**Background**
Contractors who survey sewers for water authorities need a tethered inspection crawler with a camera lift and a pan-and-rotate head. A specialist maker will sell it through dealers, who also service it. It works from an existing reel and control case.

**Goals**
- Drive through round pipes of 450 to 900 mm bore and hold the camera within 25 mm of the pipe's centre in all of them.
- Change camera height over the full range within 20 s, and hold it if power fails.
- View the pipe wall squarely all round; one full sweep within 15 s.
- Light the pipe with at least 1,500 lm.
- Travel at 25 m/min or more, climb a dry 30 degree slope, and drag the tether against 100 N on the level.
- Let the operator watch the tether when reversing.
- Come back on its tether when it has no power.

**Constraints**
- Volume: 240 a year.
- Mass: 25 kg at most, carried by hand.
- Folded length: 800 mm at most, so that it can turn from the shaft into the pipe. It is lowered on end through a 600 mm round opening.
- Sewage, grit and knocks; IP68 at 5 m of water. A leak must show at the controller. Dealers test the hull with 1.5 bar of air inside.
- Tether: 200 m, 120 V DC with 400 W at the crawler, one CAN pair, one video pair and a screen. It needs a watertight six-pin M20 x 1.5 bulkhead connector with an earth contact.
- The tether's pull comes through a two-legged bridle with 10 mm shackle pins. Either leg may carry 2,500 N, from level to 60 degrees upward.
- Dealers change wheels and camera head with hand tools, without opening the hull.

# The design

**What pipe and shaft ask**

1. **Camera height.** I take tyres 200 mm in diameter and 66 mm wide, 276 mm apart. Their section is nearly a 33 mm circle, so in a pipe of radius R the centre lies 33 + √((R − 33)² − 138²) above the tyres' lowest plane. That is 167 mm in a 450 pipe and 427 mm in a 900. The lift must cover about 260 mm.

2. **Wheel torque.** On 30 degrees, 25 kg pulls back with 123 N, or 6.1 N m a side at 100 mm radius. The tether's 100 N asks 5 N m. Turning on the spot is worse: with friction 0.7, scrub is 245 N × 0.7 × 0.164 m = 28 N m, which over the track is 102 N or 10 N m a side. I rate each side at 15 N m.

**Drive inside a narrow hull**

3. **Four wheels, steered by speed difference.** Flat tracks would touch a round pipe only along an edge. Round tyres seat in every bore.

4. **One motor a side, lying lengthwise.** A motor across each axle would save the bevel gears, but motor, reducer and encoder are 157 mm long and the hull's room is 132 mm wide. Each 150 W motor with a 74:1 reducer turns the front axle through a 2:1 bevel pair, and an 06B chain drives the rear one. Whichever wheel grips gets all the torque.

5. **A tooth clutch that opens without current** sits between motor and pinion. It passes 12 N m, so the wheels see at most 24 N m. The chain then pulls 24 N m / 19.9 mm = 1,200 N. With the clutch open the wheels roll free of the motors.

6. **Axles in cartridges, each held to the hull's side by three screws.** Each 15 mm axle of 420 stainless runs in two double-row bearings behind two lip seals. The seals' land is hardened and ground because grit reaches it. On the front axles bevel wheel and chain load the inner end, up to 39 mm inside the middle of the inner bearing, so the bearings work hard: I estimate 4.7 kN at peak against a static rating of a little over 5. That is too close for an estimate: load and life have to be calculated before release.

**Raising the head without losing the view**

7. **An arm with a sliding foot.** The arm is 439 mm between pins, and two 186 mm cranks carry it near its middle. From 0 to 50 degrees of crank the camera axis rises from 175 to 495 mm, while the top pin moves back only 42 mm. The lamp ring stays ahead of the front tyres throughout. A simple arm on a fixed foot would draw the head back 161 mm. Moving that foot forward by the difference, to keep the same view of the pipe floor, would make the folded crawler 840 mm long. Two links keep the head level.

8. **A screw turns the cranks.** The head and its carrier, about 1.7 kg, ask 1.7 × 9.81 × 0.44 m = 7.3 N m; arm and friction bring my estimate to 11. A gearmotor in line with the cross shaft would be at least 60 mm long in a 42 mm housing and would need a brake. Instead a Tr 8 x 1.5 screw pulls a 30 mm lever. Its lead angle of 3.8 degrees locks by friction. The lever's effective arm never falls below 25.7 mm, so the rated 20 N m needs 780 N. That is 1.4 W at the crank and about 5 W into the screw, from a 10 W motor.

9. **The foot runs on a 12 mm ground rod.** Its nose bears on a PTFE bush and its tail on a roller under the rod, because the head's overhang tips it. Two 20 N gas springs take up play. Stronger ones would load bush and roller more.

**Seeing and lighting**

10. **Head.** The fork turns endlessly round a fixed spindle with a slip ring inside, and the camera tilts 90 degrees each way. Both axes use small 380:1 gearmotors that bear 0.2 N m. Rotation slips at 0.6 N m behind a 44:14 gear, tilt at 0.36 behind a 2:1 belt, so each gearbox sees at most 0.19, provided the clutches are set by measured torque. Magnets on the output side keep the angle known after a slip.

11. **Lamps.** Twelve lamps sit on a 96 mm circle round the neck, clear of the 63 mm head. A ring on the carrier has room for them and sheds its heat there. A sealed rear camera with two lamps watches the tether.

**Keeping water out and showing leaks**

12. **Gas-filled hull.** Dry nitrogen fills the hull, and pressure sensors in hull and head report a leak. At 1.5 bar the lid lifts with 138 × 406 mm² × 0.15 MPa = 8.4 kN, or 530 N on each of 16 M4 screws.

13. **Tow yoke.** A 12 mm stainless plate carries two welded eyes beside the connector, so the plug takes no pull. If one leg takes 2,500 N astern, the two M5 screws beside it share about 2,170 N.

14. **Cables.** A 5 A fuse and an isolated converter on the hull floor make 24 V. The camera lead leaves the lift housing by a gland, is clipped under the arm, and has a bow above the upper clip that pays out as the lift folds.

15. **Handles ahead of the middle.** Head and carrier lie out over the bow when the lift is folded, and put the centre of gravity an estimated 28 mm ahead of the wheels' middle. The handles stand over it. In the middle of their side blocks, 30 mm further back, they would let the crawler hang about 26 degrees nose down, and 24 kg could slip from the hands or strike a leg. One block fits either side, so it has the handle's screw holes at both ends.

**Making 240 a year**

- Hull, lid, arm, fork and housings: milled 6061. Castings would need tooling and would still be machined at every seal face. Inside corners are round for the cutter.
- Axles, cross shaft, pins: turned 420 stainless; seal lands hardened and ground.
- Cartridges, extenders, collar, spindle: machined 303.
- Links, yoke, eyes: laser-cut 304.
- Sliding parts: phosphor bronze and acetal.
- Bought: motors, clutches, chain, bevel gears, bearings, seals, tyres, zoom block, slip ring, converter, amplifiers.

**Assembly and service**

1. Build the axles into their cartridges, screw these to the hull, then fit gears and chains.
2. Fit pinion block, motors, chain tensioners, converter, connector and yoke, then the tray with its boards.
3. Build lift, arm, carrier and ring on the loose lid. Plug in its three leads while lowering it.
4. Fit side blocks and handles.
5. Build the head, plug it in and close its collar with two M4 screws.
6. Fit the wheels, three M4 screws each; fill with gas and test under water.

**Check against the brief**

- Pipes 450 to 900 mm: met. The camera stands 9 mm above centre at 450 (25 allowed) and reaches past the centre at 900.
- Height change: met at rated speed, 50 degrees at 4 degrees/s = 12.5 s of 20. Holding without power: met by the screw, which locks above a thread friction of about 0.07; oiled steel on bronze has 0.1 or more.
- View: met, endless rotation and 90 degrees of tilt; a turn takes 12 s of 15.
- Light: to be tested. The ring draws 24 V × 0.6 A = 14 W, which needs about 105 lm/W.
- Speed: met, 51 rpm gives 32 m/min, or 29 on the tyres' flanks in a 450 pipe, against 25.
- Slope and tether: torque met, 6.1 N m a side of 15; grip to be tested, as the slope needs friction 0.58.
- Rear view: met, by the lit camera over the connector.
- Unpowered return: clutches open; rolling drag to be tested.
- Mass: estimated at 24 kg, to be weighed.
- Folded length: met, 720 mm of 800. Opening: met, 342 × 235 mm end-on, or 415 across corners, in 600.
- IP68, the 1.5 bar air test and knocks: to be tested.
- Leak warning: met for hull and head; missed for carrier and lamp ring, which have no sensor. Before release each must get a moisture sensor that reports through the camera lead, the ring's by way of its own short lead; how both leads find the cores has to be worked out, as the ring's has only the lamps' two. The model doesn't have these sensors yet.
- Tether connector: met, M20 x 1.5, six pins and earth.
- Supply: to be tested. Both sides at full rating give 160 W at the wheels. The 24 V line's full 16 A are 384 W, which leaves too little of the 400 for the converter's loss, so the drives' current has to be limited.
- Bridle pull: met by screws and eyes. At 60 degrees a lower M5 takes about 1,600 N of pull and 930 N of shear, together like 2,300 N of the 3,000 at which even soft 304 yields; the eye's 216 mm² beside its hole see 12 MPa. Weld to be tested.
- Wheel and head changes: met, three and two M4 screws, all outside the hull.

**Weak spots still open**

- If power fails with the head fully up, the crawler is about 595 mm across, which leaves too little in the opening to count on. A hand release for the lift must be added.
- Grit on the rod may raise the lift's demand to about 21 N m, just over its rating of 20 but under its peak of 30. The motor's heating then has to be worked out.
- The camera housing leaves 17 mm of width for the zoom block, and a unit that narrow must still be found.

design.py (build123d, millimetres) builds the pieces and their assembly, and ends with product, the parts list, where each made piece names the folder of its shop programs. Its other words: bodies: what moves as one, the first standing still; joins: how the copies of a body hold; joints: a tree, each at 0 in the pose drawn; loops: pins that close a linkage; couples: gears, screws, belts and cables; rolls: how it runs on the floor; cables: drawn only; order: each copy with the way it comes from, and how far; show: about six seconds of the product at work; along: threaded on before the wire is fixed; yearly: how many are made in a year; spec: the ratings, loads, sizes and flows of such a product; drives: what moves each axis; tools: tool points with their payload. Part 1 of 5:

FILE: design.py
"""Tethered four-wheel sewer crawler with an electric lift, a lamp ring and a pan-and-rotate camera head.

Forward is -y and the crawler's left is +x. Hull, lid and the housings on them are drawn in the crawler's frame. Pieces of an axle
are drawn along z from the crawler's middle plane, pieces of the head along z from the arm's top pin, with y up.
"""
import functools
import math
from copy import deepcopy

from build123d import *


# Hull and lid
HULL_HALF, HULL_FRONT, HULL_REAR = 80, -217, 206
KEEL, SEAM, LID_FLANGE, DECK = 66, 131, 143, 148.5
BOW_KNEE, BOW_FOOT = 120, -180
STERN_BEVEL = 12
EDGE_BEVEL, EDGE_ANGLE = 15, 30
ROOM_HALF, ROOM_REAR, ROOM_CORNER, ROOM_RADIUS, FLOOR = 66, 197, 13, 9.5, 76
ROOM_STEPS = [(-203, 108), (-190, 88), (-187.3, 84), (-184.6, 80), (-181.8, FLOOR)]  # front wall and floor of each step
TROUGH_X, TROUGH_Y, TROUGH_DEPTH = (47.5, 63), (52, 179), 2.5  # under each chain, on both sides of its slipper
CORD, CORD_LAND, CORD_GROOVE, CORD_DEPTH = 2.5, 3.2, 3.2, 1.95
DECK_HALF, DECK_REAR, WAIST_FRONT, WAIST_REAR, DECK_EDGE = 62, 191.5, -71, 75, 1
LID_POCKET = (56, -42, 152, 143)  # half width, front, rear, ceiling
LID_SCREW_X, LID_SEAT, WAIST_SEAT = 75, 139, 143
LID_VALVE = (68.5, 137, LID_FLANGE)
POD_OUT, POD_Y, POD_LENGTH, POD_BOTTOM, POD_SEAT, POD_COVER = 112, 2, 126, 77, 103, 4
HANDLE_X, HANDLE_Y, HANDLE_WIRE, HANDLE_REACH, HANDLE_HALF, HANDLE_SHEET = 91, -28, 5, 28, 24, 1.2  # over the folded crawler's centre of gravity
HANDLE_Z = DECK + HANDLE_WIRE / 2 + 0.05
TAIL = (0, HULL_REAR, 108)
TOW_HALF, TOW_BOTTOM, TOW_TOP, TOW_THICK, TOW_NOTCH = 65, 79, 129, 12, (20, 91)
TOW_X, TOW_Z, TOW_REACH, TOW_EYE_R, TOW_TENON = 44, 100, 14, 14, (20, 9)
REAR_HALF, REAR_FRONT, REAR_BACK, REAR_TOP, REAR_DIP, REAR_SEAT = 42, 192, 212, 180, 175, 149
REAR_CAMERA, REAR_LAMP_X, REAR_LAMP_Z, REAR_LAMP_DEPTH, REAR_WIRE_Y = (0, REAR_BACK, 159), 27, 166, 5, 195.5
REAR_GROOVE, REAR_GROOVE_DEPTH, REAR_NOTCH = (25.5, 167, 171.4), 6.5, (3, 163.5, 17)  # groove: half length, bottom, top; notch: half width, bottom, depth

# Wheels and axles, measured from the middle plane
AXLE_Y, AXLE_Z, TRACK_HALF = 164, 100, 138
TYRE_HALF, TREAD_DEPTH, TREAD_PITCHES, SECTION_R, TYRE_BEAD = 33, 2.6, 30, 68, 41.1
RIM_R, BEAD_R, RIM_IN, RIM_OUT, RIM_FLANGE, WINDOW_R, SPOKES = 48, 42, 110, 166, 4, 38.5, 4
RIM_SPLIT, RIM_WEB, HUB_FACE, HUB_SEAT, HUB_R = 153, 117.5, 154.5, 146.5, 20
HUB_SCREW_R, HUB_SCREW_ANGLE, HUB_KEYWAY, RIM_SCREW_R, RIM_SCREW_ANGLE, RIM_VALVE_R = 13.5, 14, (5, 9.3), 33.5, -21, 27
TYRE_RIB, VALVE_THREAD, VALVE_HOLE, VALVE_OUT = (52, 26.5, 0.6), (7.7, 0.794), 8.5, 11  # ISO 4570 8V1 valve
EXTENDER_D, EXTENDER_IN, EXTENDER_LENGTH, EXTENDER_SEAT = 38, 102, 50, 141
CARTRIDGE_D, CARTRIDGE_IN, CARTRIDGE_OUT, CARTRIDGE_FLANGE, CARTRIDGE_SCREW_R = 40, 61.5, 101.5, 86, 25
AXLE_D, AXLE_END, AXLE_HEX, AXLE_SHOULDER, DRIVE_PIN = 15, 134, 12, 56.9, 115.5
HEX_PLAY = 0.12  # across the flats, in the bought hubs' broached bores
AXLE_TIP, SEAL_LEAD, GRIND = 13, 22, 0.1  # a seal's lip climbs onto its ground land over a cone of that angle; stock a side for grinding
AXLE_BEARING, AXLE_BEARINGS = (15, 32, 13), (64.5, 81.5)
AXLE_SEAL, AXLE_SEALS, SEAL_SUPPORT = (15, 24, 5), (95.5, 100.5), (22, 31.9, 1)
CARTRIDGE_NOSE, V_RING = (33, 107.5), (23, 4.5)  # diameter and end; diameter and fitted width
EXTENDER_FLOOR = CARTRIDGE_NOSE[1] + V_RING[1]
AXLE_COLLAR = AXLE_BEARINGS[0] + AXLE_BEARING[2]
CARTRIDGE_RING = 74.3
CHAIN_PITCH, CHAIN_LINKS, CHAIN_ROLLER, CHAIN_INSIDE, CHAIN_PLATE, CHAIN_PIN = 9.525, 82, 6.35, 5.72, (8.2, 1.3), (3.28, 13.5)  # ISO 606 06B chain
SPROCKET_TEETH, SPROCKET_WIDTH, SPROCKET_IN, CHAIN_PHASE = 13, 5.3, 44, 7.7  # the first seated roller stands that angle past the sprocket's bottom
CHAIN_X = AXLE_SHOULDER - SPROCKET_WIDTH / 2
BEVEL_MODULE, BEVEL_TEETH, PINION_TEETH, BEVEL_FACE, BEVEL_IN = 1.5, 30, 15, 8, 32
SLIPPER_X, SLIPPER_LENGTH, SLIPPER_THICK, SLIPPER_EAR, SLIPPER_HOLE = (47.5, 62), 120, 2.5, (37.5, 36), (42, 28)  # ear: inner edge, half length
SHOE_Z, SHOE_TOP, SHOE_R, SHOE_HALF, SHOE_X, SHOE_RIB, SHOE_SOCKET = 112.7, 120.4, 50, 20, (43, 60), 1.3, 5
TENSION_PLATE, TENSION_SCREW, ANCHOR_SCREW = (18, 61, 28, 5), (5, 30), (38.5, 5)  # plate: inner end, outer end, width, thickness
TENSION_TIP, TENSION_NECK, SHOE_PIN = 4, (3, 1.5, 3.8), (2, 12)  # the screw's tip; its neck: diameter, from, to; the pin that lies in the neck

# Drive line, measured rearward from the front axle
MOTOR_X, BLOCK_HALF, BLOCK_SCREW_X, BLOCK_ROWS, BLOCK_SEAT = 23, 47, 42.5, (42.5, 65.5), 116
PINION_NOSE, PINION_PIN, BLOCK_FRONT, BLOCK_BACK, BLOCK_FOOT, BLOCK_TOP = 17, 27.5, 34.5, 73.5, 80, 121
CROSS_PIN = (3, 16)  # through pinion and armature: diameter, length
PINION_BEARING, SNAP_RING, DRIVE_DOWEL = (12, 32, 10), (36.7, 2.1, 3.2), (5, 12, 5)  # ring: diameter, from, to; dowel: diameter, length, depth in the hull
BLOCK_FACES = (BLOCK_FRONT + SNAP_RING[2], BLOCK_BACK - SNAP_RING[2])
ARMATURE_FRONT, ARMATURE_PIN, CLUTCH_FACE, PLATE_FRONT, PLATE_BACK = 75.5, 79, 88, 112, 122
MOTOR_SCREW_R, CLUTCH_SCREW_R, MOTOR_PILOT = 17.5, 26, 25
MOTOR_SHAFT, MOTOR_TIP, MOTOR_KEY_AT, MOTOR_KEY = 12, 93, 95, 20
ROTOR_BACK, ROTOR_SHIM, ROTOR_SEAT, ROTOR_WASHER = 116, (18, 3), 92.5, (16, 3)
TRAY_Z, TRAY_THICK, TRAY_FRONT, TRAY_REAR, TRAY_SLOTS = 124, 2, -55, 144, (20, 134)
PAD_Y, DESICCANT_Y, FUSE_EAR, FUSE_BODY, RESISTOR_THICK = 70, -165, 2.5, (4, 27, 13), 5
AMPLIFIER_Y, CONVERTER_Y, BOARD_Y, BOARD_SIZE, BOARD_RISE = -14, 148, 76, (84, 100), 3
SOCKETS = {"supply": (18, 42), "tether": (-6, 43), "rear camera": (-22, 43), "amplifier": (25.5, -22), "lift": (9.5, -43), "lead": (-8, -43), "clutch": (37.3, -20), "brake": (-34, 28)}
PLUG_BAY = (13, 25.5)  # width and depth of the gap in the board's edge in which an amplifier's XT30 plug lies

# Lift
SHAFT_Y, SHAFT_Z, CRANK, CRANK_ANGLE, CRANK_RANGE = -189, 172, 186, 40, (0, 50)
CRANK_IN, CRANK_THICK, CRANK_TAIL, CRANK_ROOT, CRANK_TIP, CRANK_HEX, CRANK_CLAMP = 32, 12, 13, 19, 17, 10, 8.6
CRANK_PLAY = 0.08  # across the flats, until the clamp screw draws the slit shut
ARM, ARM_HALF, ARM_WALL, ARM_HEIGHT, ARM_WEB, ARM_GAP, ARM_LUG = 439, 41, 6, 20, 3, 21.1, (185.5, -20.5)
FOOT_Z, ROD_Z, ROD_D, ROD_FRONT, ROD_REAR, ROD_LENGTH, ROD_UPRIGHT, ROD_SEAT = 183.5, 166, 12, -73.3, 191.9, 263, 4, 3
LINK_OFFSET, LINK_X, LINK_THICK, LINK_WIDTH, LINK_KNEE, LINK_RISE = (-16, -18), 45.5, 4, 15, 111, 25.5
PIN_D, PIVOT_HALF = 8, 20
SLIDER_FRONT, SLIDER_BACK, SLIDER_EYE, SLIDER_UNDER, WIPER, WIPER_SEAT = -36, 4, 6.5, 11.8, (16, 3), 2
SLIDER_BUSH, TAIL_BUSH_AT = (14, 8), -15
ROLLER_AT, ROLLER_GROOVE, ROLLER_GROOVE_R, ROLLER_BEARING, ROLLER_PRESS = -2.8, 0.4, ROD_D / 2 + 0.2, (5, 10, 4), 0.006  # its bearings' seats are k5
ROLLER_Z, ROLLER_HALF = ROD_Z - (ROD_D + ROLLER_BEARING[0]) / 2 + ROLLER_GROOVE, PIVOT_HALF + ROLLER_BEARING[2] + 0.4
SPRING_X, SPRING_AT, SPRING_BODY, SPACER_D, SPACER_SCREW_X, SPACER_COLLAR = 26.5, 129, 78, 13, 37, (15, 4)
CLIP_X, CLIPS_AT, CLIP_THICK, STOP_AT = -29, (214, 315), 1, 372
# Above that clip the lead bows across the channel, and pays out 25 as the lift folds: points and ways in the arm
LEAD_BOW = [((343, 3, 3), (0.1, 0, -1)), ((368, 1, -25), (1, -0.1, -0.1)), ((392, -6, -12), (0.5, -0.4, 1))]
GEAR_HALF, GEAR_FLANGE_HALF, GEAR_FLANGE, GEAR_REAR, GEAR_EDGE = 21, 32, 154.5, -78, 0.8
GEAR_TOP, GEAR_STEP, GEAR_LOW, NOSE_HALF, NOSE_TOP, NOSE_BACK = 192, -152, 171, 12, 177.5, -209
GEAR_CORD, GEAR_GROOVE = 1.5, (1.9, 1.15)
CAP_IN, CAP_OUT, CAP_THREAD, CAP_D = 13, 31.5, 35, 38
CAP_BEARING, CAP_SEAL, CAP_WEB, CAP_WIPER = (12, 24, 6), (12, 19, 4), (23, 24), 3
CAP_GROOVE, CAP_BORE, CAP_MOUTH, CAP_LEAD = (32.7, 18.2, 20.4), 35.2, 36.2, 30  # the O-ring's groove: diameter, from, to; its bore, and that bore's mouth and lead-in angle
LUG_IN, LUG_THICK, LUG_HALF, LUG_FOOT, LUG_R, LUG_FLANK, LUG_SCREW = 47, 13, 25, 5.5, 10, 27, (8.5, 18.5)
NAME_PLATE, NAME_PLATE_Y = (37, 20, 1), -170
LEAD_GLAND, LEAD_D, GLAND_HEIGHT = (-7, GEAR_STEP, 180.5), 6, 14

# The lift's screw drive, measured rearward from the cross shaft
LEVER, LEVER_ANGLE, LEVER_HALF, LEVER_SLOT, LEVER_FORK, LEVER_HUB, LEVER_BOSS, LEVER_KEY = 30, 17, 7.5, 9, 12, 11.5, 9.5, 25  # the angle lies rearward of straight down
SCREW_D, SCREW_LEAD, SCREW_THREAD, SCREW_NECK, SCREW_PIN, SCREW_END, NUT_D = 8, 1.5, (-19.5, 21), 24, 39, 41, 14
SCREW_BEARING, SCREW_BEARING_AT = (12, 24, 10), 26.5
CRADLE_HALF, CRADLE_FRONT, CRADLE_BACK, LIFT_FACE, LIFT_MOTOR_SEAT = 14, 24.5, 35.5, 44.5, 39.5
SWING_AT, SWING_PIN, SWING_BLOCK, SWING_LEVELS = 40.5, (5, 12), (14.1, 21.2, 13), (138, 150)  # block: inner face, outer face, half length
NUT_AT, SCREW_Z = LEVER * math.sin(math.radians(LEVER_ANGLE)), SHAFT_Z - LEVER * math.cos(math.radians(LEVER_ANGLE))
WELL_FLOOR, LEVER_ROOM, HUB_ROOM = 134, 17, 13
NUT_MAGNET, SWITCH_X, SWITCH_SIZE, SWITCH_SCREW_X = (4, 2), (9, 20.6), (7, 6), 17.8
SWITCH_LEAD = 3  # a switch trips this far before the magnet is over it, so it stands that far beyond the nut's travel
SWITCH_Y = [SHAFT_Y + LEVER * math.sin(math.radians(LEVER_ANGLE + limit - CRANK_ANGLE)) + lead for limit, lead in zip(CRANK_RANGE, (-SWITCH_LEAD, SWITCH_LEAD))]

LUG_Y, LUG_Z = SHAFT_Y + CRANK * math.cos(math.radians(CRANK_ANGLE)), SHAFT_Z + CRANK * math.sin(math.radians(CRANK_ANGLE))
FOOT_Y = LUG_Y + math.sqrt(math.hypot(*ARM_LUG) ** 2 - (LUG_Z - FOOT_Z) ** 2)
ARM_SLOPE = math.atan2(LUG_Z - FOOT_Z, FOOT_Y - LUG_Y) - math.atan2(ARM_LUG[1], ARM_LUG[0])
TOP_Y, TOP_Z = FOOT_Y - ARM * math.cos(ARM_SLOPE), FOOT_Z + ARM * math.sin(ARM_SLOPE)

# Carrier, ring and head, measured forward from the arm's top pin
HEAD_DROP, CARRIER_FRONT, CARRIER_BACK, CARRIER_TOP = 29.5, 45, 5, 39
MOUNT_SCREW, MOUNT_SEAT, MOUNT_D, MOUNT_CHIN, MOUNT_LEDGE = 14, 54, 47.8, 43, 8
RING_R, RING_HOLE_R, RING_BACK, RING_WEB, RING_FLOOR, RING_JOINT, RING_FRONT = 60, 35, 51, 57, 55.5, 62.5, 65.5
LAMPS, LAMP_R, LAMP_D, RING_OUTER_R, RING_INNER_R, RING_SCREW_R = 12, 48, 13, 56.5, 38.7, 31
RING_GLAND_ANGLE, RING_PLUG_ANGLE = 220, 232
GASKET, GASKET_GAP = 0.5, 0.4
COLLAR_MID, COLLAR_WIDTH, NECK_D, COUPLING_D, COLLAR_SCREW_X, COLLAR_LUGS = 77, 12, 30, 33, 21.5, (13.5, 7.5)
COLLAR_GROOVE = (COUPLING_D + 0.3, 5.1)
SPIGOT_END, SPIGOT_D, DOWEL_R, DOWEL_OUT, SLIP_RING = 61, 22, 13.1, 5, (74, 92)
INSERT, INSERT_KEY = 7, (6, 3.2)  # length; the key's offset and radius
HEAD_D, CAP_BACK, CAP_FLANGE, FORK_BACK, CAP_FRONT, FORK_TIP = 63, 84, 88, 92, 95.5, 198
FORK_BORE, FORK_FLOOR, SLOT_FLOOR, SLOT_HALF, CHEEK_X = 41, 127, 128.5, 17.2, 22
COVER_HALF, COVER_FRONT, COVER_SCREW_Y, COVER_SCREW_Z, COVER_SEAT = 21, 191, 17.7, (100, 143, 186), 23.2
COVER_ROOM, COVER_RECESS = (12.6, 108, 181, 27.7), (17, 29.5)  # half height, rear, front, ceiling; diameter, ceiling
COVER_RACEWAY, TILT_LEAD, TILT_BEND = (6, 134), 1.4, 5  # half height and rear end; diameter and bend radius of the camera's two leads
TILT_Z, TILT_MOTOR_Z, TILT_MOTOR_X, BELT_X, PULLEY_TEETH = 166, 118.3, 21, 25.5, (16, 32)
TILT_BEARING, TILT_BEARING_X, TILT_SEAL = (8, 12, 2.5), 19.8, (9.6, 17.8, 19.1)  # the seal's groove: diameter, from, to
TRUNNION_THREAD, TRUNNION_PILOT, TRUNNION_IN, TRUNNION_GROOVE, TRUNNION_HEAD = (6, 0.75), 6.5, 10.5, (14.1, 15.4), 22.35
TRUNNION_FLANGE, TILT_PULLEY, TRUNNION_END, WIRE_END, WIRE_BORE, DRIVER_SLOT = 23.3, 3.4, 29.7, 24.6, 3.4, 1.2
WIRE_MOUTHS, WIRE_FLATS = (4.3, 5.4), 8  # the bore's inner and outer bell mouth; across the spanner flats
LINING, TILT_SPRING, ROLL_SPRING = 0.5, (8.2, 16, 0.4, 0.55), (10.2, 20, 0.5, 0.9)  # bore, outside, thickness, fitted height; free they stand 0.9 and 1.15 high
MAGNET, TILT_BOARD, TILT_BOARD_Z, TILT_SOCKET = (10, 15, 2), (22, 14, 1), 151, (4, -3)
ROLL_MODULE, ROLL_TEETH, ROLL_PINION, ROLL_GEAR, ROLL_PLATE, HEAD_BOARD_Z = 0.5, 44, 14, (95, 98.5), 100.5, 105.5
ROLL_CENTRES = ROLL_MODULE * (ROLL_TEETH + ROLL_PINION) / 2
HEAD_BEARING, HEAD_BEARING_Z, THRUST_FACE, ROTARY_SEAL = (17, 26, 7), 87.5, CAP_BACK - 0.55, (20, 84.8, 86.8)  # the seal's land, and its groove from, to
ROLL_CLIP, TILT_CLIP = ROLL_GEAR[1] + ROLL_SPRING[3], BELT_X + TILT_PULLEY / 2 + TILT_SPRING[3]
SPINDLE_END, ROLL_PINION_Z = 102.6, (95.8, 98.8)
HEAD_SOCKETS = {"rotation": (-11.8, -5), "zoom": (-8, 0.4), "bezel": (-9.5, 5.8), "lamp": (7, 12.1), "tilt": (-3.8, -5), "sensor": (0, 9)}
CAMERA_HALF, CAMERA_BACK, CAMERA_KNEE, BEZEL_BACK, BEZEL_FRONT = 16.9, 131.5, 146.5, 191, 195
BEZEL_GASKET, BEZEL_RIM = (1.5, 1.4), (0.8, 1.2)  # the gasket's thickness and its inset from the outline; width and height of the housing's rim round it
GASKET_SEAT = BEZEL_BACK - BEZEL_RIM[1]
CAMERA_GROOVE_X, CAMERA_GROOVE_Y, CAMERA_GROOVE = 4.7, 29.6, (150, 177)
LENS_D, WINDOW_D, LASER_Y, TIP_HALF, TIP_THICK, TIP_LAMP = 24, 27, 25, 18, 3, (24, 7.5)
LAMP_WIRE, LAMP_WIRE_HOLE = (CHEEK_X, 5, 109), 2.2  # a plain hole for the left cheek lamp's wires
ZOOM_X, ZOOM_HALF, ZOOM_BACK, ZOOM_FRONT, ZOOM_PLAY, ZOOM_LEAD_IN, ZOOM_SOCKET = (-7, 10), 18, 141, 178, 0.8, 0.6, (-3, -15.5)
HEAD_VALVE, VALVE_HEIGHT = (0, 28.6, 114), 3.4

# Metric coarse threads: pitch, clearance hole, and socket head's diameter and key
PITCH = {1.6: 0.35, 2: 0.4, 2.5: 0.45, 3: 0.5, 4: 0.7, 5: 0.8, 6: 1}
CLEARANCE = {1.6: 1.8, 2: 2.4, 2.5: 2.9, 3: 3.4, 4: 4.5, 5: 5.5, 6: 6.6}
COUNTERBORE = {2.5: 5.3, 3: 6.4}  # for ISO 4762 heads, which get more room than their shanks
SOCKET_HEAD = {1.6: (3, 1.5), 2: (3.8, 1.5), 2.5: (4.5, 2), 3: (5.5, 2.5), 4: (7, 3), 5: (8.5, 4), 6: (10, 5)}
PRESS, LIGHT_PRESS, PIN_PRESS, SLIDE = 0.02, 0.01, 0.04, 0.04

X, Y, Z = Vector(1, 0, 0), Vector(0, 1, 0), Vector(0, 0, 1)
SIDES = (1, -1)
CUT = Mode.SUBTRACT


def polar(r, degrees):
    return r * math.cos(math.radians(degrees)), r * math.sin(math.radians(degrees))


def circle_of(r, count, first, z):
    return [(*polar(r, first + 360 * k / count), z) for k in range(count)]


def both(points):
    """The points on the left, then their mirror images on the right."""
    return [(s * x, y, z) for s in SIDES for x, y, z in points]


def lifted(points, z):
    return [(x, y, z) for x, y, _ in points]


def moved(points, by):
    return [tuple(Vector(p) + Vector(by)) for p in points]


def at(point, way=Z, across=None):
    return Location(Plane(origin=point, x_dir=across, z_dir=way))


# Screw patterns: the mouth of each tapped hole
LID_SCREWS = both([(LID_SCREW_X, y, SEAM) for y in (-199, -120, 110, 186)] + [(39, -211.8, SEAM), (60, 201, SEAM)])
WAIST_SCREWS = both([(LID_SCREW_X, y, SEAM) for y in (-39, 39)])
POD_SCREWS = [(HULL_HALF, POD_Y + y, 92) for y in (-14, 14)]
POD_COVER_SCREWS = [(POD_OUT, s * 59.5, z) for s in SIDES for z in (111, 143)]
HANDLE_SCREWS = [(x, s * y, 0) for x, y in ((-7.3, 19), (11, 14)) for s in SIDES]
TOW_SCREWS = both([(59.5, HULL_REAR, z) for z in (85, 112)])
REAR_SCREWS = both([(31, 198.5, LID_FLANGE)])
REAR_FACE_SCREWS = both([(17.5, REAR_FRONT, 175)])
GEAR_SCREWS = both([(28.2, y, DECK) for y in (-210.8, -87)])
GEAR_JACK_HOLES, GEAR_SPARE_HOLES = both([(27.5, -128, GEAR_FLANGE)]), both([(18.5, -214, GEAR_FLANGE)])
DECK_SPARE_HOLES, DECK_PIN_HOLES = both([(53.5, y, DECK) for y in (-88.5, -73.5)]), both([(9.5, -2, DECK)])
LUG_SCREWS = both([(LUG_IN + LUG_SCREW[0], SHAFT_Y + s * LUG_SCREW[1], DECK) for s in SIDES])
ROD_BLOCK_SCREW = (12, 17)
ROD_SCREWS = both([(ROD_BLOCK_SCREW[0], y, DECK) for y in (ROD_FRONT + ROD_BLOCK_SCREW[1], ROD_REAR - ROD_BLOCK_SCREW[1])])
NAME_SCREWS = both([(15.5, NAME_PLATE_Y + y, GEAR_TOP) for y in (-7, 7)])
SWING_SCREWS = both([(17.8, SHAFT_Y + SWING_AT + s * 9, SWING_LEVELS[1]) for s in SIDES])
CRADLE_SCREWS = both([(10.8, s * 10.8, CRADLE_BACK) for s in SIDES])
LIFT_MOTOR_SCREWS = [(0, s * 11, LIFT_FACE) for s in SIDES]
PLATE_Y = (PLATE_FRONT + PLATE_BACK) / 2 - AXLE_Y
BLOCK_SCREWS = [(k * BLOCK_SCREW_X, y - AXLE_Y, BLOCK_FOOT) for y in BLOCK_ROWS for k in (1, 0, -1)]
PLATE_SCREWS = both([(BLOCK_SCREW_X, PLATE_Y, FLOOR)])
BLOCK_DOWELS, PLATE_DOWELS = both([(BLOCK_SCREW_X + 0.5, sum(BLOCK_ROWS) / 2 - AXLE_Y, BLOCK_FOOT)]), both([(MOTOR_X, PLATE_Y, FLOOR)])
TRAY_POSTS, TRAY_FRONT_SCREWS = both([(38, 137, FLOOR)]), both([(MOTOR_X, PLATE_Y, TRAY_Z)])
CONVERTER_HOLES = both([(25.4, y, 0) for y in (-24.15, 24.15)])  # half-brick pattern
AMPLIFIER_HOLES = both([(15, y, 0) for y in (-24, 24)])
BOARD_HOLES = both([(37, y, 0) for y in (-45, 45)])
CONVERTER_SCREWS = moved(CONVERTER_HOLES, (0, CONVERTER_Y, FLOOR))
EARTH_SCREW, FUSE_SCREW, RESISTOR_SCREW = (-36, 172, FLOOR), (36, 167, FLOOR), (-14, 187, FLOOR)
AMPLIFIER_SCREWS = [p for s in SIDES for p in moved(AMPLIFIER_HOLES, (s * MOTOR_X, AMPLIFIER_Y, 0))]
BOARD_SCREWS = moved(BOARD_HOLES, (0, BOARD_Y, 0))
SLIPPER_SCREWS = both([(SLIPPER_HOLE[0], s * SLIPPER_HOLE[1], FLOOR) for s in SIDES])
SHOE_Y = sum(BLOCK_ROWS) / 2 - AXLE_Y
ANCHOR_SCREWS = both([(ANCHOR_SCREW[0], SHOE_Y + s * ANCHOR_SCREW[1], BLOCK_TOP) for s in SIDES])
TENSION_SCREWS, TENSION_TOP = both([(CHAIN_X, SHOE_Y, BLOCK_TOP + TENSION_PLATE[3])]), SHOE_TOP - SHOE_SOCKET + TENSION_SCREW[1]
SHOE_PIN_AT = (SHOE_X[1], (TENSION_NECK[0] + SHOE_PIN[0]) / 2 + 0.1, SHOE_TOP - SHOE_SOCKET + sum(TENSION_NECK[1:]) / 2)
SWITCH_SCREWS = [(SWITCH_SCREW_X, y, DECK) for y in SWITCH_Y]
MOTOR_SCREWS = circle_of(MOTOR_SCREW_R, 4, 45, PLATE_FRONT + 4.4)
CLUTCH_SCREWS = [(*polar(CLUTCH_SCREW_R, a), PLATE_FRONT) for a in (-45, 45)]
CARTRIDGE_SCREWS = circle_of(CARTRIDGE_SCREW_R, 3, 0, HULL_HALF)
HUB_SCREWS = circle_of(HUB_SCREW_R, 3, HUB_SCREW_ANGLE, HUB_SEAT)
RIM_SCREWS = circle_of(RIM_SCREW_R, SPOKES, RIM_SCREW_ANGLE, RIM_SPLIT)
STEM_ANGLE, STEM_Z = RIM_SCREW_ANGLE - 45, 142
RIM_VALVE = (*polar(RIM_VALVE_R, STEM_ANGLE), RIM_WEB)
MOUNT_SCREWS = both([(MOUNT_SCREW, s * MOUNT_SCREW, CARRIER_FRONT) for s in SIDES])
RING_SCREWS = circle_of(RING_SCREW_R, 4, 45, RING_BACK)
FACE_SCREWS = circle_of(RING_OUTER_R, LAMPS, 15, RING_JOINT) + circle_of(RING_INNER_R, 6, 45, RING_JOINT)
RING_LAMPS = circle_of(LAMP_R, LAMPS, 0, RING_FRONT)
RING_GLAND = (*polar(LAMP_R, RING_GLAND_ANGLE), RING_BACK)
CARRIER_GLAND, SIDE_GLAND = (0, -9, CARRIER_BACK), (-PIVOT_HALF, -3, 32)
CAP_SCREWS = both([(*polar(26, s * 56), FORK_BACK) for s in SIDES])
POST_SCREWS = [(*polar(16, a), CAP_FRONT) for a in (0, 90, 180)]
COVER_SCREWS = [(CHEEK_X, s * COVER_SCREW_Y, z) for z in COVER_SCREW_Z for s in SIDES]
TILT_PLATE_SCREWS = [(TILT_MOTOR_X, s * 9.8, TILT_MOTOR_Z) for s in SIDES]
SMALL_MOTOR_HOLES, SMALL_MOTOR_TAGS = both([(4.5, 0, 0)]), both([(4.5, 0, -24)])  # N20 gearmotor
TILT_BOARD_HOLES = both([(8.5, 4, 0)])
TIP_SCREWS = [(x, s * 14.8, FORK_TIP) for x in (19.8, 24.3) for s in SIDES]
BEZEL_SCREWS = both([(13.5, s * 24.8, GASKET_SEAT) for s in SIDES])
BEZEL_LAMPS = both([(8.2, s * 22.3, BEZEL_FRONT) for s in SIDES])
ZOOM_SCREWS = both([(CAMERA_GROOVE_X, CAMERA_GROOVE_Y, CAMERA_GROOVE[0] + 2.4)])

# Frames: left front, left rear, right front, right rear; then left and right
AXLES = [at((0, y, AXLE_Z), s * X, s * Y) for s in SIDES for y in (-AXLE_Y, AXLE_Y)]
CARTRIDGES = [frame * Rot(0, 0, turn) for frame, turn in zip(AXLES, (60, 60, 0, 0))]
# A sprocket goes onto its hexagon in six ways, which shift its teeth in sixths of a pitch; the wheels stand so that the chain's rollers are seated.
SPROCKET_SHIFTS = (-21, -18, -23, -21)
WHEEL_TURNS = [s * CHAIN_PHASE - 90 - shift * 60 / SPROCKET_TEETH for s, shift in zip((-1, 1, 1, -1), SPROCKET_SHIFTS)]
WHEELS = [frame * Rot(0, 0, turn) for frame, turn in zip(AXLES, WHEEL_TURNS)]
SPROCKETS = [frame * Rot(0, 0, 60 * shift) for frame, shift in zip(WHEELS, SPROCKET_SHIFTS)]
DRIVES = [at((s * MOTOR_X, -AXLE_Y, AXLE_Z), Y, -s * X) for s in SIDES]
PINIONS = [frame * Rot(0, 0, -BEVEL_TEETH / PINION_TEETH * turn) for frame, turn in zip(DRIVES, WHEEL_TURNS[::2])]
CROSS = [at((0, SHAFT_Y, SHAFT_Z), s * X, s * Y) for s in SIDES]
HANDLES = [at((s * HANDLE_X, HANDLE_Y, DECK), Z, s * X) for s in SIDES]
PODS = [at((0, POD_Y, 0), Z, s * X) for s in SIDES]
SCREW = at((0, SHAFT_Y, SCREW_Z), Y, -X)
LEVER_FRAME = at((0, SHAFT_Y, SHAFT_Z), X, (0, *polar(1, LEVER_ANGLE - 90)))
CRANK_WAY = Vector(0, *polar(1, CRANK_ANGLE))
CRANK_SHAFT = at((0, SHAFT_Y, SHAFT_Z), X, CRANK_WAY)
CRANKS = [CRANK_SHAFT * Pos(0, 0, s * (CRANK_IN + CRANK_THICK / 2)) for s in SIDES]
ARM_WAY = Vector(0, -math.cos(ARM_SLOPE), math.sin(ARM_SLOPE))
ARM_FRAME = at((0, FOOT_Y, FOOT_Z), -X, ARM_WAY)
STUD = Vector(0, FOOT_Y + LINK_OFFSET[0], FOOT_Z + LINK_OFFSET[1])
LINK_TOP = STUD + ARM_WAY * ARM
SPRING_TOP = Vector(0, FOOT_Y, FOOT_Z) + ARM_WAY * SPRING_AT
SPRING_WAY = (SPRING_TOP - STUD).normalized()
HEAD = at((0, TOP_Y, TOP_Z - HEAD_DROP), -Y, X)
CHEEKS = [HEAD, HEAD * Rot(0, 0, 180)]


def on(frame, point):
    """A point of that frame, in the crawler's."""
    return (frame * Pos(point)).position


# Features that many pieces share


def outline(plane, corners):
    """A sketch through corners (u, v); a third number rounds that corner."""
    with BuildSketch(plane) as sketch:
        Polygon(*[c[:2] for c in corners], align=None)
        for corner in corners:
            if len(corner) > 2:
                fillet(sketch.vertices().sort_by_distance((*corner[:2], 0))[0], corner[2])
    return sketch.sketch


def rounded(u0, u1, v0, v1, radius):
    return [(u0, v0, radius), (u1, v0, radius), (u1, v1, radius), (u0, v1, radius)]


def symmetric(half):
    """Corners on the side u > 0, closed by their mirror images."""
    return half + [(-c[0], *c[1:]) for c in reversed(half) if c[0]]


def prism(plane, corners, amount, mode=Mode.ADD):
    extrude(outline(plane, corners), amount, dir=plane.z_dir, mode=mode)


def spun(profile):
    """The solid that a profile of (radius, z) sweeps about z."""
    corners = [p for p, q in zip(profile, profile[1:] + profile[:1]) if math.dist(p, q) > 1e-6]
    return Solid.revolve(Face(Wire.make_polygon([(r, 0, z) for r, z in corners])), 360, Axis.Z)


def turned(profile, place=Location(), mode=Mode.ADD):
    add(place * spun(profile), mode=mode)


def shaft(steps, edge=0.4):
    """A solid profile from (diameter, from, to) steps, with both ends chamfered."""
    points = [(d / 2, z) for d, *span in steps for z in span]
    (r0, z0), (r1, z1) = points[0], points[-1]
    return [(0, z0), (r0 - edge, z0), (r0, z0 + edge), *points[1:-1], (r1, z1 - edge), (r1 - edge, z1), (0, z1)]


def sleeve(bore, outside, z0, z1, edge=0.2):
    a, b = bore / 2, outside / 2
    return [(a + edge, z0), (b - edge, z0), (b, z0 + edge), (b, z1 - edge), (b - edge, z1), (a + edge, z1), (a, z1 - edge), (a, z0 + edge)]


def holes(points, way, steps, lead=0.0, point=180):
    """Stepped holes into a face that looks along way: (diameter, depth) from the mouth down, a lead-in, and the drill's point angle."""
    wall, above = [], 0
    for d, depth in steps:
        wall += [(d / 2, -above), (d / 2, -depth)]
        above = depth
    wall[:1] = [(wall[0][0] + lead, 0), (wall[0][0], -lead)]
    cutter = spun([(0, 0), *wall, (0, -above - wall[-1][0] * math.tan(math.radians(90 - point / 2)))])
    add([at(p, way) * deepcopy(cutter) for p in points], mode=CUT)


def tapped(points, way, size, depth):
    holes(points, way, [(size, depth), (size - PITCH[size], depth + 2.5 * PITCH[size])], point=140)


def countersunk(points, way, size, depth):
    holes(points, way, [(CLEARANCE[size], depth)], lead=(2.24 * size - CLEARANCE[size]) / 2)


def keyway(radius, z0, z1, width=4, depth=2.5):
    """DIN 6885 seat in a shaft along z, on its +x side."""
    with BuildSketch(Plane((radius - depth, 0, (z0 + z1) / 2), Z, X)) as seat:
        SlotOverall(z1 - z0, width)
    extrude(seat.sketch, depth + 1, mode=CUT)


def hub_keyway(radius, z0, z1, width=4, depth=1.8):
    prism(Plane.XY.offset(z0), [(0, -width / 2), (radius + depth, -width / 2), (radius + depth, width / 2), (0, width / 2)], z1 - z0, CUT)


def hexagon(flats, z0, z1, turn=0):
    """Six flats on a shaft along z."""
    with BuildSketch(Plane.XY.offset(z0)) as waste:
        Circle(flats)
        RegularPolygon(flats / 2, 6, major_radius=False, rotation=turn, mode=CUT)
    extrude(waste.sketch, z1 - z0, dir=Z, mode=CUT)


def hex_prism(flats, z0, z1, mode=Mode.ADD):
    prism(Plane.XY.offset(z0), [polar(flats / math.sqrt(3), 60 * k) for k in range(6)], z1 - z0, mode)


def cone_length(small, large, degrees):
    return (large - small) / 2 / math.tan(math.radians(degrees))


def bell_mouth(point, way, bore, mouth, degrees=30):
    """A slender lead-in to a bore, in a face that looks along way."""
    depth = cone_length(bore, mouth, degrees)
    turned([(0, 0), (mouth / 2, 0), (bore / 2, -depth), (0, -depth)], at(point, way), CUT)


def flank(module, pitch_r, backlash, addendum=1.0, pressure=20):
    """One flank of an involute tooth that points along +x: (radius, half angle in radians) from root to tip."""
    base = pitch_r * math.cos(math.radians(pressure))
    involute = lambda r: math.tan(math.acos(min(base / r, 1))) - math.acos(min(base / r, 1))
    half = (math.pi * module / 2 - backlash) / (2 * pitch_r) + involute(pitch_r)
    root, tip = pitch_r - 1.25 * module, pitch_r + addendum * module
    start = max(root, base)
    return [(r, half - involute(r)) for r in (root, start, (2 * start + tip) / 3 + 0.1 * module, tip)]


def gear_outline(module, teeth, backlash, plane, first=0.0, addendum=1.0):
    side, edges = flank(module, module * teeth / 2, backlash, addendum), []
    spot = lambda k, i, s: Vector(*polar(side[i][0], first + 360 * k / teeth + s * math.degrees(side[i][1])))
    for k in range(teeth):
        for s in SIDES:
            edges.append(Edge.make_three_point_arc(*(spot(k, i, s) for i in (1, 2, 3))))
            if side[1][0] > side[0][0]:
                edges.append(Edge.make_line(spot(k, 0, s), spot(k, 1, s)))
        edges += [Edge.make_line(spot(k, 3, -1), spot(k, 3, 1)), Edge.make_line(spot(k, 0, 1), spot(k + 1, 0, -1))]
    return plane * Face(Wire(edges))


def offset_face(sketch, amount):
    return Face(sketch.face().outer_wire().offset_2d(amount))


def seal_groove(line, width, depth, way):
    """A groove for a cord along the edge of the sketch line, in a face that looks along way."""
    extrude(offset_face(line, width / 2).cut(offset_face(line, -width / 2)), depth, dir=-way, mode=CUT)


def cord_along(line, d):
    path = line.face().outer_wire()
    start = path.edges().filter_by(GeomType.LINE)[0]
    return Solid.sweep(Face(Wire.make_circle(d / 2, Plane(start @ 0, z_dir=start % 0))), path)


# Hull, lid and what is screwed to them


def hull_profile(top):
    return [(HULL_FRONT, top), (HULL_FRONT, BOW_KNEE), (BOW_FOOT, KEEL), (HULL_REAR - STERN_BEVEL, KEEL), (HULL_REAR, KEEL + STERN_BEVEL), (HULL_REAR, top)]


def hull_blank(bottom, top):
    """Hull and lid have one outer form: a side profile whose edges are bevelled."""
    profile = hull_profile(2 * DECK)
    shoulder = HULL_HALF - EDGE_BEVEL
    with BuildPart() as blank:
        prism(Plane.YZ.offset(-shoulder), profile, 2 * shoulder)
        for s in SIDES:
            extrude(outline(Plane.YZ.offset(s * shoulder), profile), EDGE_BEVEL, dir=s * X, taper=EDGE_ANGLE)
        with Locations((0, 0, (bottom + top) / 2)):
            Box(4 * HULL_HALF, 4 * HULL_REAR, top - bottom, mode=Mode.INTERSECT)
    return blank.part


def room(front, z):
    half = [(ROOM_HALF, front), (ROOM_HALF, ROOM_REAR - ROOM_CORNER), (ROOM_HALF - ROOM_CORNER, ROOM_REAR)]
    return outline(Plane.XY.offset(z), symmetric([(*c, ROOM_RADIUS) for c in half]))


def lid_seal_line():
    return offset_face(room(ROOM_STEPS[0][0], SEAM), CORD_LAND)


def make_hull():
    with BuildPart() as hull:
        add(hull_blank(KEEL, SEAM))
        for front, floor in ROOM_STEPS:
            extrude(room(front, floor), SEAM - floor, dir=Z, mode=CUT)
        prism(Plane.XY.offset(FLOOR), symmetric([(BLOCK_HALF, y - AXLE_Y) for y in BLOCK_FACES]), BLOCK_FOOT - FLOOR)  # the pinion block's pad
        for side in SIDES:
            for end in SIDES:
                prism(Plane.XY.offset(FLOOR), rounded(*(side * x for x in TROUGH_X), *(end * y for y in TROUGH_Y), 7.5), -TROUGH_DEPTH, CUT)
        seal_groove(lid_seal_line(), CORD_GROOVE, CORD_DEPTH, Z)
        tapped(LID_SCREWS + WAIST_SCREWS, Z, 4, 9.2)
        tapped(BLOCK_SCREWS, Z, 4, 10.1)
        tapped(PLATE_SCREWS + TRAY_POSTS, Z, 4, 6.1)
        holes(BLOCK_DOWELS + PLATE_DOWELS, Z, [(DRIVE_DOWEL[0], DRIVE_DOWEL[2] + 1)], point=140)
        tapped([*SLIPPER_SCREWS, *CONVERTER_SCREWS, EARTH_SCREW, FUSE_SCREW, RESISTOR_SCREW], Z, 3, 6.3)
        for frame in CARTRIDGES:
            out = Plane(frame).z_dir
            holes([on(frame, (0, 0, HULL_HALF))], out, [(CARTRIDGE_D, HULL_HALF - CARTRIDGE_IN + 3)], lead=0.8)
            tapped([on(frame, p) for p in CARTRIDGE_SCREWS], out, 4, 7.2)
        for s in SIDES:
            tapped([(s * x, y, z) for x, y, z in POD_SCREWS], s * X, 5, 8.4)
        holes([TAIL], Y, [(20, HULL_REAR - ROOM_REAR)])  # M20 x 1.5 for the tail connector
        tapped(TOW_SCREWS, Y, 5, 9.3)
    return hull.part


def gear_seal_line():
    return outline(Plane.XY.offset(DECK), rounded(-23.7, 23.7, -213.4, -81.4, 5.5))


def make_lid():
    half, front, rear, ceiling = LID_POCKET
    with BuildPart() as lid:
        add(hull_blank(SEAM, DECK))
        for s in SIDES:
            for y, end in ((WAIST_FRONT, 2 * HULL_FRONT), (WAIST_REAR, 2 * HULL_REAR)):
                prism(Plane.XY.offset(LID_FLANGE), [(s * DECK_HALF, y, 3.2), (s * 2 * HULL_HALF, y), (s * 2 * HULL_HALF, end), (s * DECK_HALF, end)], 10, CUT)
        chamfer(lid.faces().sort_by(Axis.Z)[-1].edges().filter_by(lambda e: abs(e.center().X) > DECK_HALF - 1 and e.center().Y < WAIST_FRONT + 1), DECK_EDGE)
        prism(Plane.XY.offset(LID_FLANGE), symmetric([(DECK_HALF - 12, DECK_REAR), (HULL_HALF, DECK_REAR - 30), (HULL_HALF, 2 * HULL_REAR)]), 10, CUT)
        prism(Plane.XY.offset(SEAM), rounded(-half, half, front, rear, ROOM_RADIUS), ceiling - SEAM, CUT)
        # The lift's lever, screw and motor swing in a well under the lift housing
        prism(Plane.XY.offset(DECK), rounded(-21.7, 21.7, -211.4, -83.4, 3.5), WELL_FLOOR - DECK, CUT)
        prism(Plane.XY.offset(DECK), rounded(-18, 18, ROOM_STEPS[0][0], -83.4, 3.5), SEAM - DECK, CUT)
        seal_groove(gear_seal_line(), *GEAR_GROOVE, Z)
        holes(lifted(LID_SCREWS, DECK), Z, [(7.5, DECK - LID_SEAT), (CLEARANCE[4], DECK - SEAM)])
        holes(lifted(WAIST_SCREWS, DECK), Z, [(7.5, DECK - WAIST_SEAT), (CLEARANCE[4], DECK - SEAM)])
        tapped(GEAR_SCREWS + LUG_SCREWS + ROD_SCREWS, Z, 4, 11.1)
        tapped(REAR_SCREWS + DECK_SPARE_HOLES, Z, 4, 7.1)
        holes(DECK_PIN_HOLES, Z, [(3, 2.5)], point=140)
        tapped([LID_VALVE], Z, 6, 6.5)
        holes([(ROOM_HALF - 0.5, LID_VALVE[1], SEAM)], -Z, [(3, 5.5)], point=140)  # gas way from the fill valve
        holes([(0, REAR_WIRE_Y, LID_FLANGE)], Z, [(5.6, 0.75), (3, LID_FLANGE - SEAM)])  # wires of the rear camera
        holes(lifted(TENSION_SCREWS, SEAM), -Z, [(7.5, TENSION_TOP + 0.6 - SEAM)])  # room for the chains' tension screws
    return lid.part


def make_pod():
    with BuildPart() as pod:
        with Locations((HULL_HALF, 0, POD_BOTTOM)):
            Box(POD_OUT - HULL_HALF, POD_LENGTH, DECK - POD_BOTTOM, align=(Align.MIN, Align.CENTER, Align.MIN))
        tapped(POD_COVER_SCREWS, X, 2, 4.7)
        holes([(POD_OUT, y - POD_Y, z) for _, y, z in POD_SCREWS], X, [(9.5, POD_OUT - POD_SEAT), (CLEARANCE[5], POD_OUT - HULL_HALF)])
        tapped([p for s in SIDES for p in moved(HANDLE_SCREWS, (HANDLE_X, s * (HANDLE_Y - POD_Y), DECK))], Z, 3, 5.8)  # at both ends, as one block fits either side
    return pod.part


def make_pod_cover():
    with BuildPart() as cover:
        prism(Plane.XY, symmetric([(POD_LENGTH / 2, POD_BOTTOM), (POD_LENGTH / 2, DECK)]), POD_COVER)
        holes([(y, z, 0) for _, y, z in POD_COVER_SCREWS], -Z, [(CLEARANCE[2], POD_COVER)])
    return cover.part


def make_tow_yoke():
    """Lies flat on the stern, with y up, and takes the tether's pull off the connector."""
    (notch, saddle), half, high = TOW_NOTCH, TOW_THICK / 2 + 0.15, TOW_TENON[0] / 2 + 0.15
    with BuildPart() as yoke:
        prism(Plane.XY, symmetric([(TOW_HALF, TOW_BOTTOM, 4), (TOW_HALF, TOW_TOP, 4), (notch, TOW_TOP, 4), (notch, saddle, 12)]), TOW_THICK)
        for s in SIDES:
            prism(Plane((s * TOW_X, TOW_Z, 0), X, Z), symmetric([(half, -high), (half, high)]), TOW_THICK, CUT)
        holes([(x, z, 0) for x, _, z in TOW_SCREWS], -Z, [(CLEARANCE[5], TOW_THICK)])
    return yoke.part

def make_tow_eye():
    """One leg of the tether's bridle is shackled to it. Its tenon is plug welded in the yoke, and its foot all round."""
    half, length = TOW_TENON[0] / 2, TOW_TENON[1]
    with BuildPart() as eye:
        prism(Plane.XY.offset(-TOW_THICK / 2), symmetric([(half, -length), (half, 0), (TOW_EYE_R + 3, 0), (TOW_EYE_R - 1, TOW_REACH + TOW_EYE_R, TOW_EYE_R)]), TOW_THICK)
        holes([(0, TOW_REACH, TOW_THICK / 2)], Z, [(12, TOW_THICK)])
    return eye.part


def rear_groove(depth, mode):
    half, bottom, top = REAR_GROOVE
    prism(Plane.XZ.offset(-REAR_BACK), rounded(-half, half, bottom, top, 2.1), depth, mode)


def rear_seats():
    holes([REAR_CAMERA], Y, [(18.1, 13), (16, REAR_BACK - REAR_FRONT - 1.5)], lead=0.5)
    holes(both([(REAR_LAMP_X, REAR_BACK, REAR_LAMP_Z)]), Y, [(14.1, REAR_LAMP_DEPTH)], lead=0.5)


def make_rear_housing():
    notch, notch_bottom, notch_depth = REAR_NOTCH
    with BuildPart() as housing:
        prism(Plane.XZ.offset(-REAR_BACK), symmetric([(REAR_HALF, LID_FLANGE), (REAR_HALF, REAR_TOP, 14), (19, REAR_TOP, 12), (0, REAR_DIP, 14)]), REAR_BACK - REAR_FRONT)
        for x, y, _ in REAR_SCREWS:
            prism(Plane.XY.offset(REAR_SEAT), [(x - 7, REAR_FRONT - 1), (x + 7, REAR_FRONT - 1), (x + 7, y + 6.5, 6.5), (x - 7, y + 6.5, 6.5)], 40, CUT)
        holes(REAR_SCREWS, -Z, [(CLEARANCE[4], REAR_SEAT - LID_FLANGE)])
        tapped(REAR_FACE_SCREWS, -Y, 2, 4.7)
        # Camera and lamps look rearward. The lamps' wires run from their backs along a groove, and through a notch over the camera into the chamber behind it
        rear_seats()
        rear_groove(REAR_GROOVE_DEPTH, CUT)
        prism(Plane.XZ.offset(-REAR_BACK), rounded(-notch, notch, notch_bottom, REAR_GROOVE[2], 2.1), notch_depth, CUT)
        holes([(0, REAR_WIRE_Y, LID_FLANGE)], -Z, [(3, 9)])
    return housing.part


def make_rear_potting():
    """Closes the groove over the lamps' wires."""
    with BuildPart() as potting:
        rear_groove(REAR_LAMP_DEPTH, Mode.ADD)
        rear_seats()
    return potting.part


# Axles and wheels


def make_cartridge():
    """Both seals go in from the bearings' side, and the gas fill presses them against the nose's end wall."""
    r, (_, seat, _), (nose, end) = CARTRIDGE_D / 2, AXLE_BEARING, CARTRIDGE_NOSE
    with BuildPart() as cartridge:
        turned(shaft([(CARTRIDGE_D - SLIDE, CARTRIDGE_IN, HULL_HALF), (59, HULL_HALF, CARTRIDGE_FLANGE), (CARTRIDGE_D, CARTRIDGE_FLANGE, CARTRIDGE_OUT)], 0.8))
        turned(shaft([(nose, CARTRIDGE_FLANGE, end)], 0.8))  # reaches into the extender
        chamfer(cartridge.edges().filter_by(GeomType.CIRCLE).filter_by(lambda e: e.radius > r + 1), 0.6)
        turned(sleeve(CARTRIDGE_D - 3.2, CARTRIDGE_D + 2, CARTRIDGE_RING - 1.3, CARTRIDGE_RING + 1.3, 0), mode=CUT)  # O-ring 36.5 x 2
        # Two bearings 3002. Their outer rings stand still under the load, so they slide into an H7 bore, where a support ring and a retaining ring shut them in.
        holes([(0, 0, CARTRIDGE_IN)], -Z, [(seat + LIGHT_PRESS, AXLE_SEALS[0] - CARTRIDGE_IN)], lead=0.5)
        holes([(0, 0, AXLE_SEALS[0])], -Z, [(AXLE_SEAL[1], 2 * AXLE_SEAL[2]), (AXLE_D + 1, end - AXLE_SEALS[0])], lead=0.5)  # two lip seals 15 x 24 x 5
        turned(sleeve(30, 33.7, AXLE_BEARINGS[0] - 1.3, AXLE_BEARINGS[0], 0), mode=CUT)  # DIN 472 groove
        holes(CARTRIDGE_SCREWS, -Z, [(CLEARANCE[4], CARTRIDGE_FLANGE - HULL_HALF)])
    return cartridge.part


AXLE_JOURNALS = [(AXLE_D + LIGHT_PRESS, AXLE_SHOULDER, AXLE_COLLAR), (AXLE_D + LIGHT_PRESS, AXLE_BEARINGS[1], AXLE_BEARINGS[1] + AXLE_BEARING[2])]
AXLE_LAND = (AXLE_D - 0.03, AXLE_JOURNALS[1][2], AXLE_END)


def axle_section(hub, stock):
    inner, outer, land = [(d + 2 * stock, *span) for d, *span in (*AXLE_JOURNALS, AXLE_LAND)]
    steps = shaft([(AXLE_HEX - HEX_PLAY - PRESS, hub - 2.6, hub - 1.1), (11.5, hub - 1.1, hub), (13.6, hub, AXLE_SHOULDER), inner, (19, AXLE_COLLAR, AXLE_BEARINGS[1]), outer, land], 0.6)
    return [*steps[:-3], (land[0] / 2, AXLE_END - cone_length(AXLE_TIP, land[0], SEAL_LEAD)), (AXLE_TIP / 2, AXLE_END), (0, AXLE_END)]


def stub_axle(hub, stock=0):
    """The axle whose innermost hub begins at that station. Its hexagon drives the hubs with 80 MPa at peak torque, and the seals' land is hardened to 52 HRC and ground."""
    with BuildPart() as axle:
        turned(axle_section(hub, stock))
        hexagon(AXLE_HEX - HEX_PLAY, hub, AXLE_SHOULDER)
        holes([(AXLE_D, 0, DRIVE_PIN)], X, [(5 - PRESS, 2 * AXLE_D)])
        tapped([(0, 0, AXLE_END)], Z, 6, 10.5)
    return axle.part


def make_front_axle():
    return stub_axle(BEVEL_IN)


def make_rear_axle():
    return stub_axle(SPROCKET_IN)


def make_extender():
    end = EXTENDER_IN + EXTENDER_LENGTH
    with BuildPart() as extender:
        turned(shaft([(EXTENDER_D, EXTENDER_IN, HUB_SEAT), (14 - SLIDE, HUB_SEAT, end)], 0.6))
        chamfer(extender.edges().filter_by_position(Axis.Z, HUB_SEAT, HUB_SEAT).sort_by(SortBy.RADIUS)[-1], 0.6)
        holes([(0, 0, EXTENDER_IN)], -Z, [(CARTRIDGE_NOSE[0] + 1, EXTENDER_FLOOR - EXTENDER_IN)], lead=0.5)  # a greased labyrinth over the cartridge's nose and the V-ring
        holes([(0, 0, EXTENDER_FLOOR)], -Z, [(AXLE_D, AXLE_END - EXTENDER_FLOOR)], lead=0.5)
        holes([(0, 0, end)], Z, [(10.5, end - EXTENDER_SEAT), (CLEARANCE[6], end - AXLE_END)])
        with BuildSketch(Plane.XY.offset(EXTENDER_FLOOR)):
            SlotOverall(33, 5.1)  # takes the axle's drive pin
        extrude(amount=DRIVE_PIN + 3 - EXTENDER_FLOOR, mode=CUT)
        tapped(HUB_SCREWS, Z, 4, 9.4)
    return extender.part


RIM_SECTION = [(7, HUB_SEAT + 0.5), (7.5, HUB_SEAT), (21, HUB_SEAT), (27.5, RIM_SPLIT), (BEAD_R - 0.6, RIM_SPLIT), (BEAD_R, RIM_SPLIT + 0.6), (BEAD_R, RIM_OUT - RIM_FLANGE),
               (RIM_R - 0.8, RIM_OUT - RIM_FLANGE), (RIM_R, RIM_OUT - RIM_FLANGE + 0.8), (RIM_R, RIM_OUT - 0.8), (RIM_R - 0.8, RIM_OUT), (WINDOW_R + 0.5, RIM_OUT),
               (HUB_R, HUB_FACE), (7.5, HUB_FACE), (7, HUB_FACE - 0.5)]


def make_spoked_rim():
    with BuildPart() as rim:
        turned(RIM_SECTION)
        with BuildSketch(Plane.XY.offset(HUB_SEAT), mode=Mode.PRIVATE) as window:
            with BuildLine():
                ThreePointArc(polar(WINDOW_R, -35), polar(31, -25), polar(23, -16))
                ThreePointArc(polar(23, -16), polar(24.8, -69), polar(WINDOW_R, -114))
                ThreePointArc(polar(WINDOW_R, -114), polar(WINDOW_R, -75), polar(WINDOW_R, -35))
            make_face()
            fillet(window.vertices(), 2.3)
        for k in range(SPOKES):
            extrude(Rot(0, 0, 360 * k / SPOKES) * window.sketch, RIM_OUT - HUB_SEAT, dir=Z, mode=CUT)
        prism(Plane((0, 0, HUB_SEAT), (*polar(1, HUB_SCREW_ANGLE - 60), 0), Z), rounded(0, HUB_KEYWAY[1], -HUB_KEYWAY[0] / 2, HUB_KEYWAY[0] / 2, 2.1), HUB_FACE - HUB_SEAT, CUT)  # round corners
        holes(lifted(HUB_SCREWS, HUB_FACE), Z, [(7.4, 4.2), (CLEARANCE[4], HUB_FACE - HUB_SEAT)])
        tapped(RIM_SCREWS, -Z, 3, 5.3)
    return rim.part


def make_rim_barrel():
    tube, hole = BEAD_R - 3.5, EXTENDER_D / 2 + 0.05
    with BuildPart() as barrel:
        turned([(hole, RIM_WEB + 0.5), (hole + 0.5, RIM_WEB), (tube - 1, RIM_WEB), (BEAD_R, RIM_IN), (RIM_R - 0.8, RIM_IN), (RIM_R, RIM_IN + 0.8), (RIM_R, RIM_IN + RIM_FLANGE - 0.8),
                (RIM_R - 0.8, RIM_IN + RIM_FLANGE), (BEAD_R, RIM_IN + RIM_FLANGE), (BEAD_R, RIM_SPLIT - 0.6), (BEAD_R - 0.6, RIM_SPLIT), (tube, RIM_SPLIT), (tube, RIM_WEB + 5), (hole, RIM_WEB + 5)])
        holes(lifted(RIM_SCREWS, RIM_WEB), -Z, [(CLEARANCE[3], 5)])
        holes([RIM_VALVE], -Z, [(VALVE_HOLE, 5)])
        # The tube's bent stem slides into an open slot as the tyre goes on
        prism(Plane((0, 0, STEM_Z - VALVE_HOLE / 2), (*polar(1, STEM_ANGLE), 0), Z), [(r, s * VALVE_HOLE / 2) for s in SIDES for r in (RIM_VALVE_R, RIM_R)[::s]], RIM_SPLIT - RIM_WEB, CUT)
    return barrel.part


def tyre_section(inset, bead):
    """Half the tyre's section, inset from the top of the tread, closed at the radius bead."""
    wide, crown, seat = TYRE_HALF - inset, AXLE_Z - inset, RIM_OUT - RIM_FLANGE - TRACK_HALF - max(inset - TREAD_DEPTH, 0)
    with BuildSketch(Plane.XZ) as section:
        with BuildLine():
            ThreePointArc((SECTION_R, -wide), (crown, 0), (SECTION_R, wide))
            for s in SIDES:
                ThreePointArc((SECTION_R, s * wide), (57.5, s * (wide - 1.4)), (RIM_R, s * seat))
            Polyline((RIM_R, seat), (bead, seat), (bead, -seat), (RIM_R, -seat))
        make_face()
    return section.sketch


def make_tyre():
    """Knobby tyre with its tube: four staggered rows of blocks and a thin rib near the rim on each side."""
    rows = [(10, [(-7.8, -2.2), (-3.4, -4.6), (3.4, -4.6), (7.8, -2.2), (7.8, 4), (-7.8, 4)]),
            (33, [(-7.7, -5), (7.7, -5), (7.2, 3.4), (4.2, 5.8), (2.2, 3.8), (0, 5.8), (-2.2, 3.8), (-4.2, 5.8), (-7.2, 3.4)]),
            (57, [(-6.8, -1.6), (-2.2, -5.4), (0, -3.6), (2.2, -5.4), (6.8, -1.6), (6.4, 4.6), (-6.4, 4.6)]),
            (73, [(-6, -1.6), (6, -1.6), (5.8, 1.6), (-5.8, 1.6)])]
    tread = Solid.revolve(tyre_section(0, TYRE_BEAD).face(), 40, Axis.Z).rotate(Axis.Z, -20)
    blocks = []
    for lean, corners in rows:
        out = Vector(math.cos(math.radians(lean)), 0, math.sin(math.radians(lean)))
        seat = Plane(Vector(SECTION_R, 0, 0) + out * (TYRE_HALF - 7), Y, out)
        blocks.append(Solid.extrude(outline(seat, corners).face(), out * 10).intersect(tread).solid())
    with BuildPart() as tyre:
        revolve(tyre_section(TREAD_DEPTH, TYRE_BEAD), Axis.Z)
        with Locations(*[(0, 0, s * TYRE_RIB[1]) for s in SIDES]):
            Torus(TYRE_RIB[0], TYRE_RIB[2])
        add([Rot(0, 0, 360 * (k + flip / 360) / TREAD_PITCHES) * Rot(flip, 0, 0) * deepcopy(block) for block in blocks for flip in (0, 180) for k in range(TREAD_PITCHES)], clean=False)
        revolve(tyre_section(TREAD_DEPTH + 5, BEAD_R + 2), Axis.Z, mode=CUT, clean=False)
        add(at((*polar(TYRE_BEAD - 1, STEM_ANGLE), STEM_Z - TRACK_HALF), (*polar(1, STEM_ANGLE), 0)) * Solid.make_cylinder(2, 6), mode=CUT, clean=False)
    return tyre.part


# Drive line


def make_pinion_block():
    (front, back), seat, aft = BLOCK_FACES, PINION_BEARING[1] - PRESS, (0, AXLE_Y, 0)
    with BuildPart() as block:
        prism(Plane.XZ.offset(-back), symmetric([(BLOCK_HALF, BLOCK_FOOT), (BLOCK_HALF, BLOCK_TOP)]), back - front)
        for y, way in ((front, -Y), (back, Y)):
            holes(both([(MOTOR_X, y, AXLE_Z)]), way, [(seat, back - front)], lead=0.4)  # a bearing 6201-NR at each end of one bore
        holes(moved(lifted(BLOCK_SCREWS, BLOCK_TOP), aft), Z, [(7.4, BLOCK_TOP - BLOCK_SEAT), (CLEARANCE[4], BLOCK_TOP - BLOCK_FOOT)])
        holes(moved(lifted(BLOCK_DOWELS, BLOCK_TOP), aft), Z, [(DRIVE_DOWEL[0] + 0.3, BLOCK_TOP - BLOCK_FOOT - 8), (DRIVE_DOWEL[0] + PRESS, BLOCK_TOP - BLOCK_FOOT)])
        tapped(moved(ANCHOR_SCREWS, aft), Z, 4, 8.1)
    return block.part
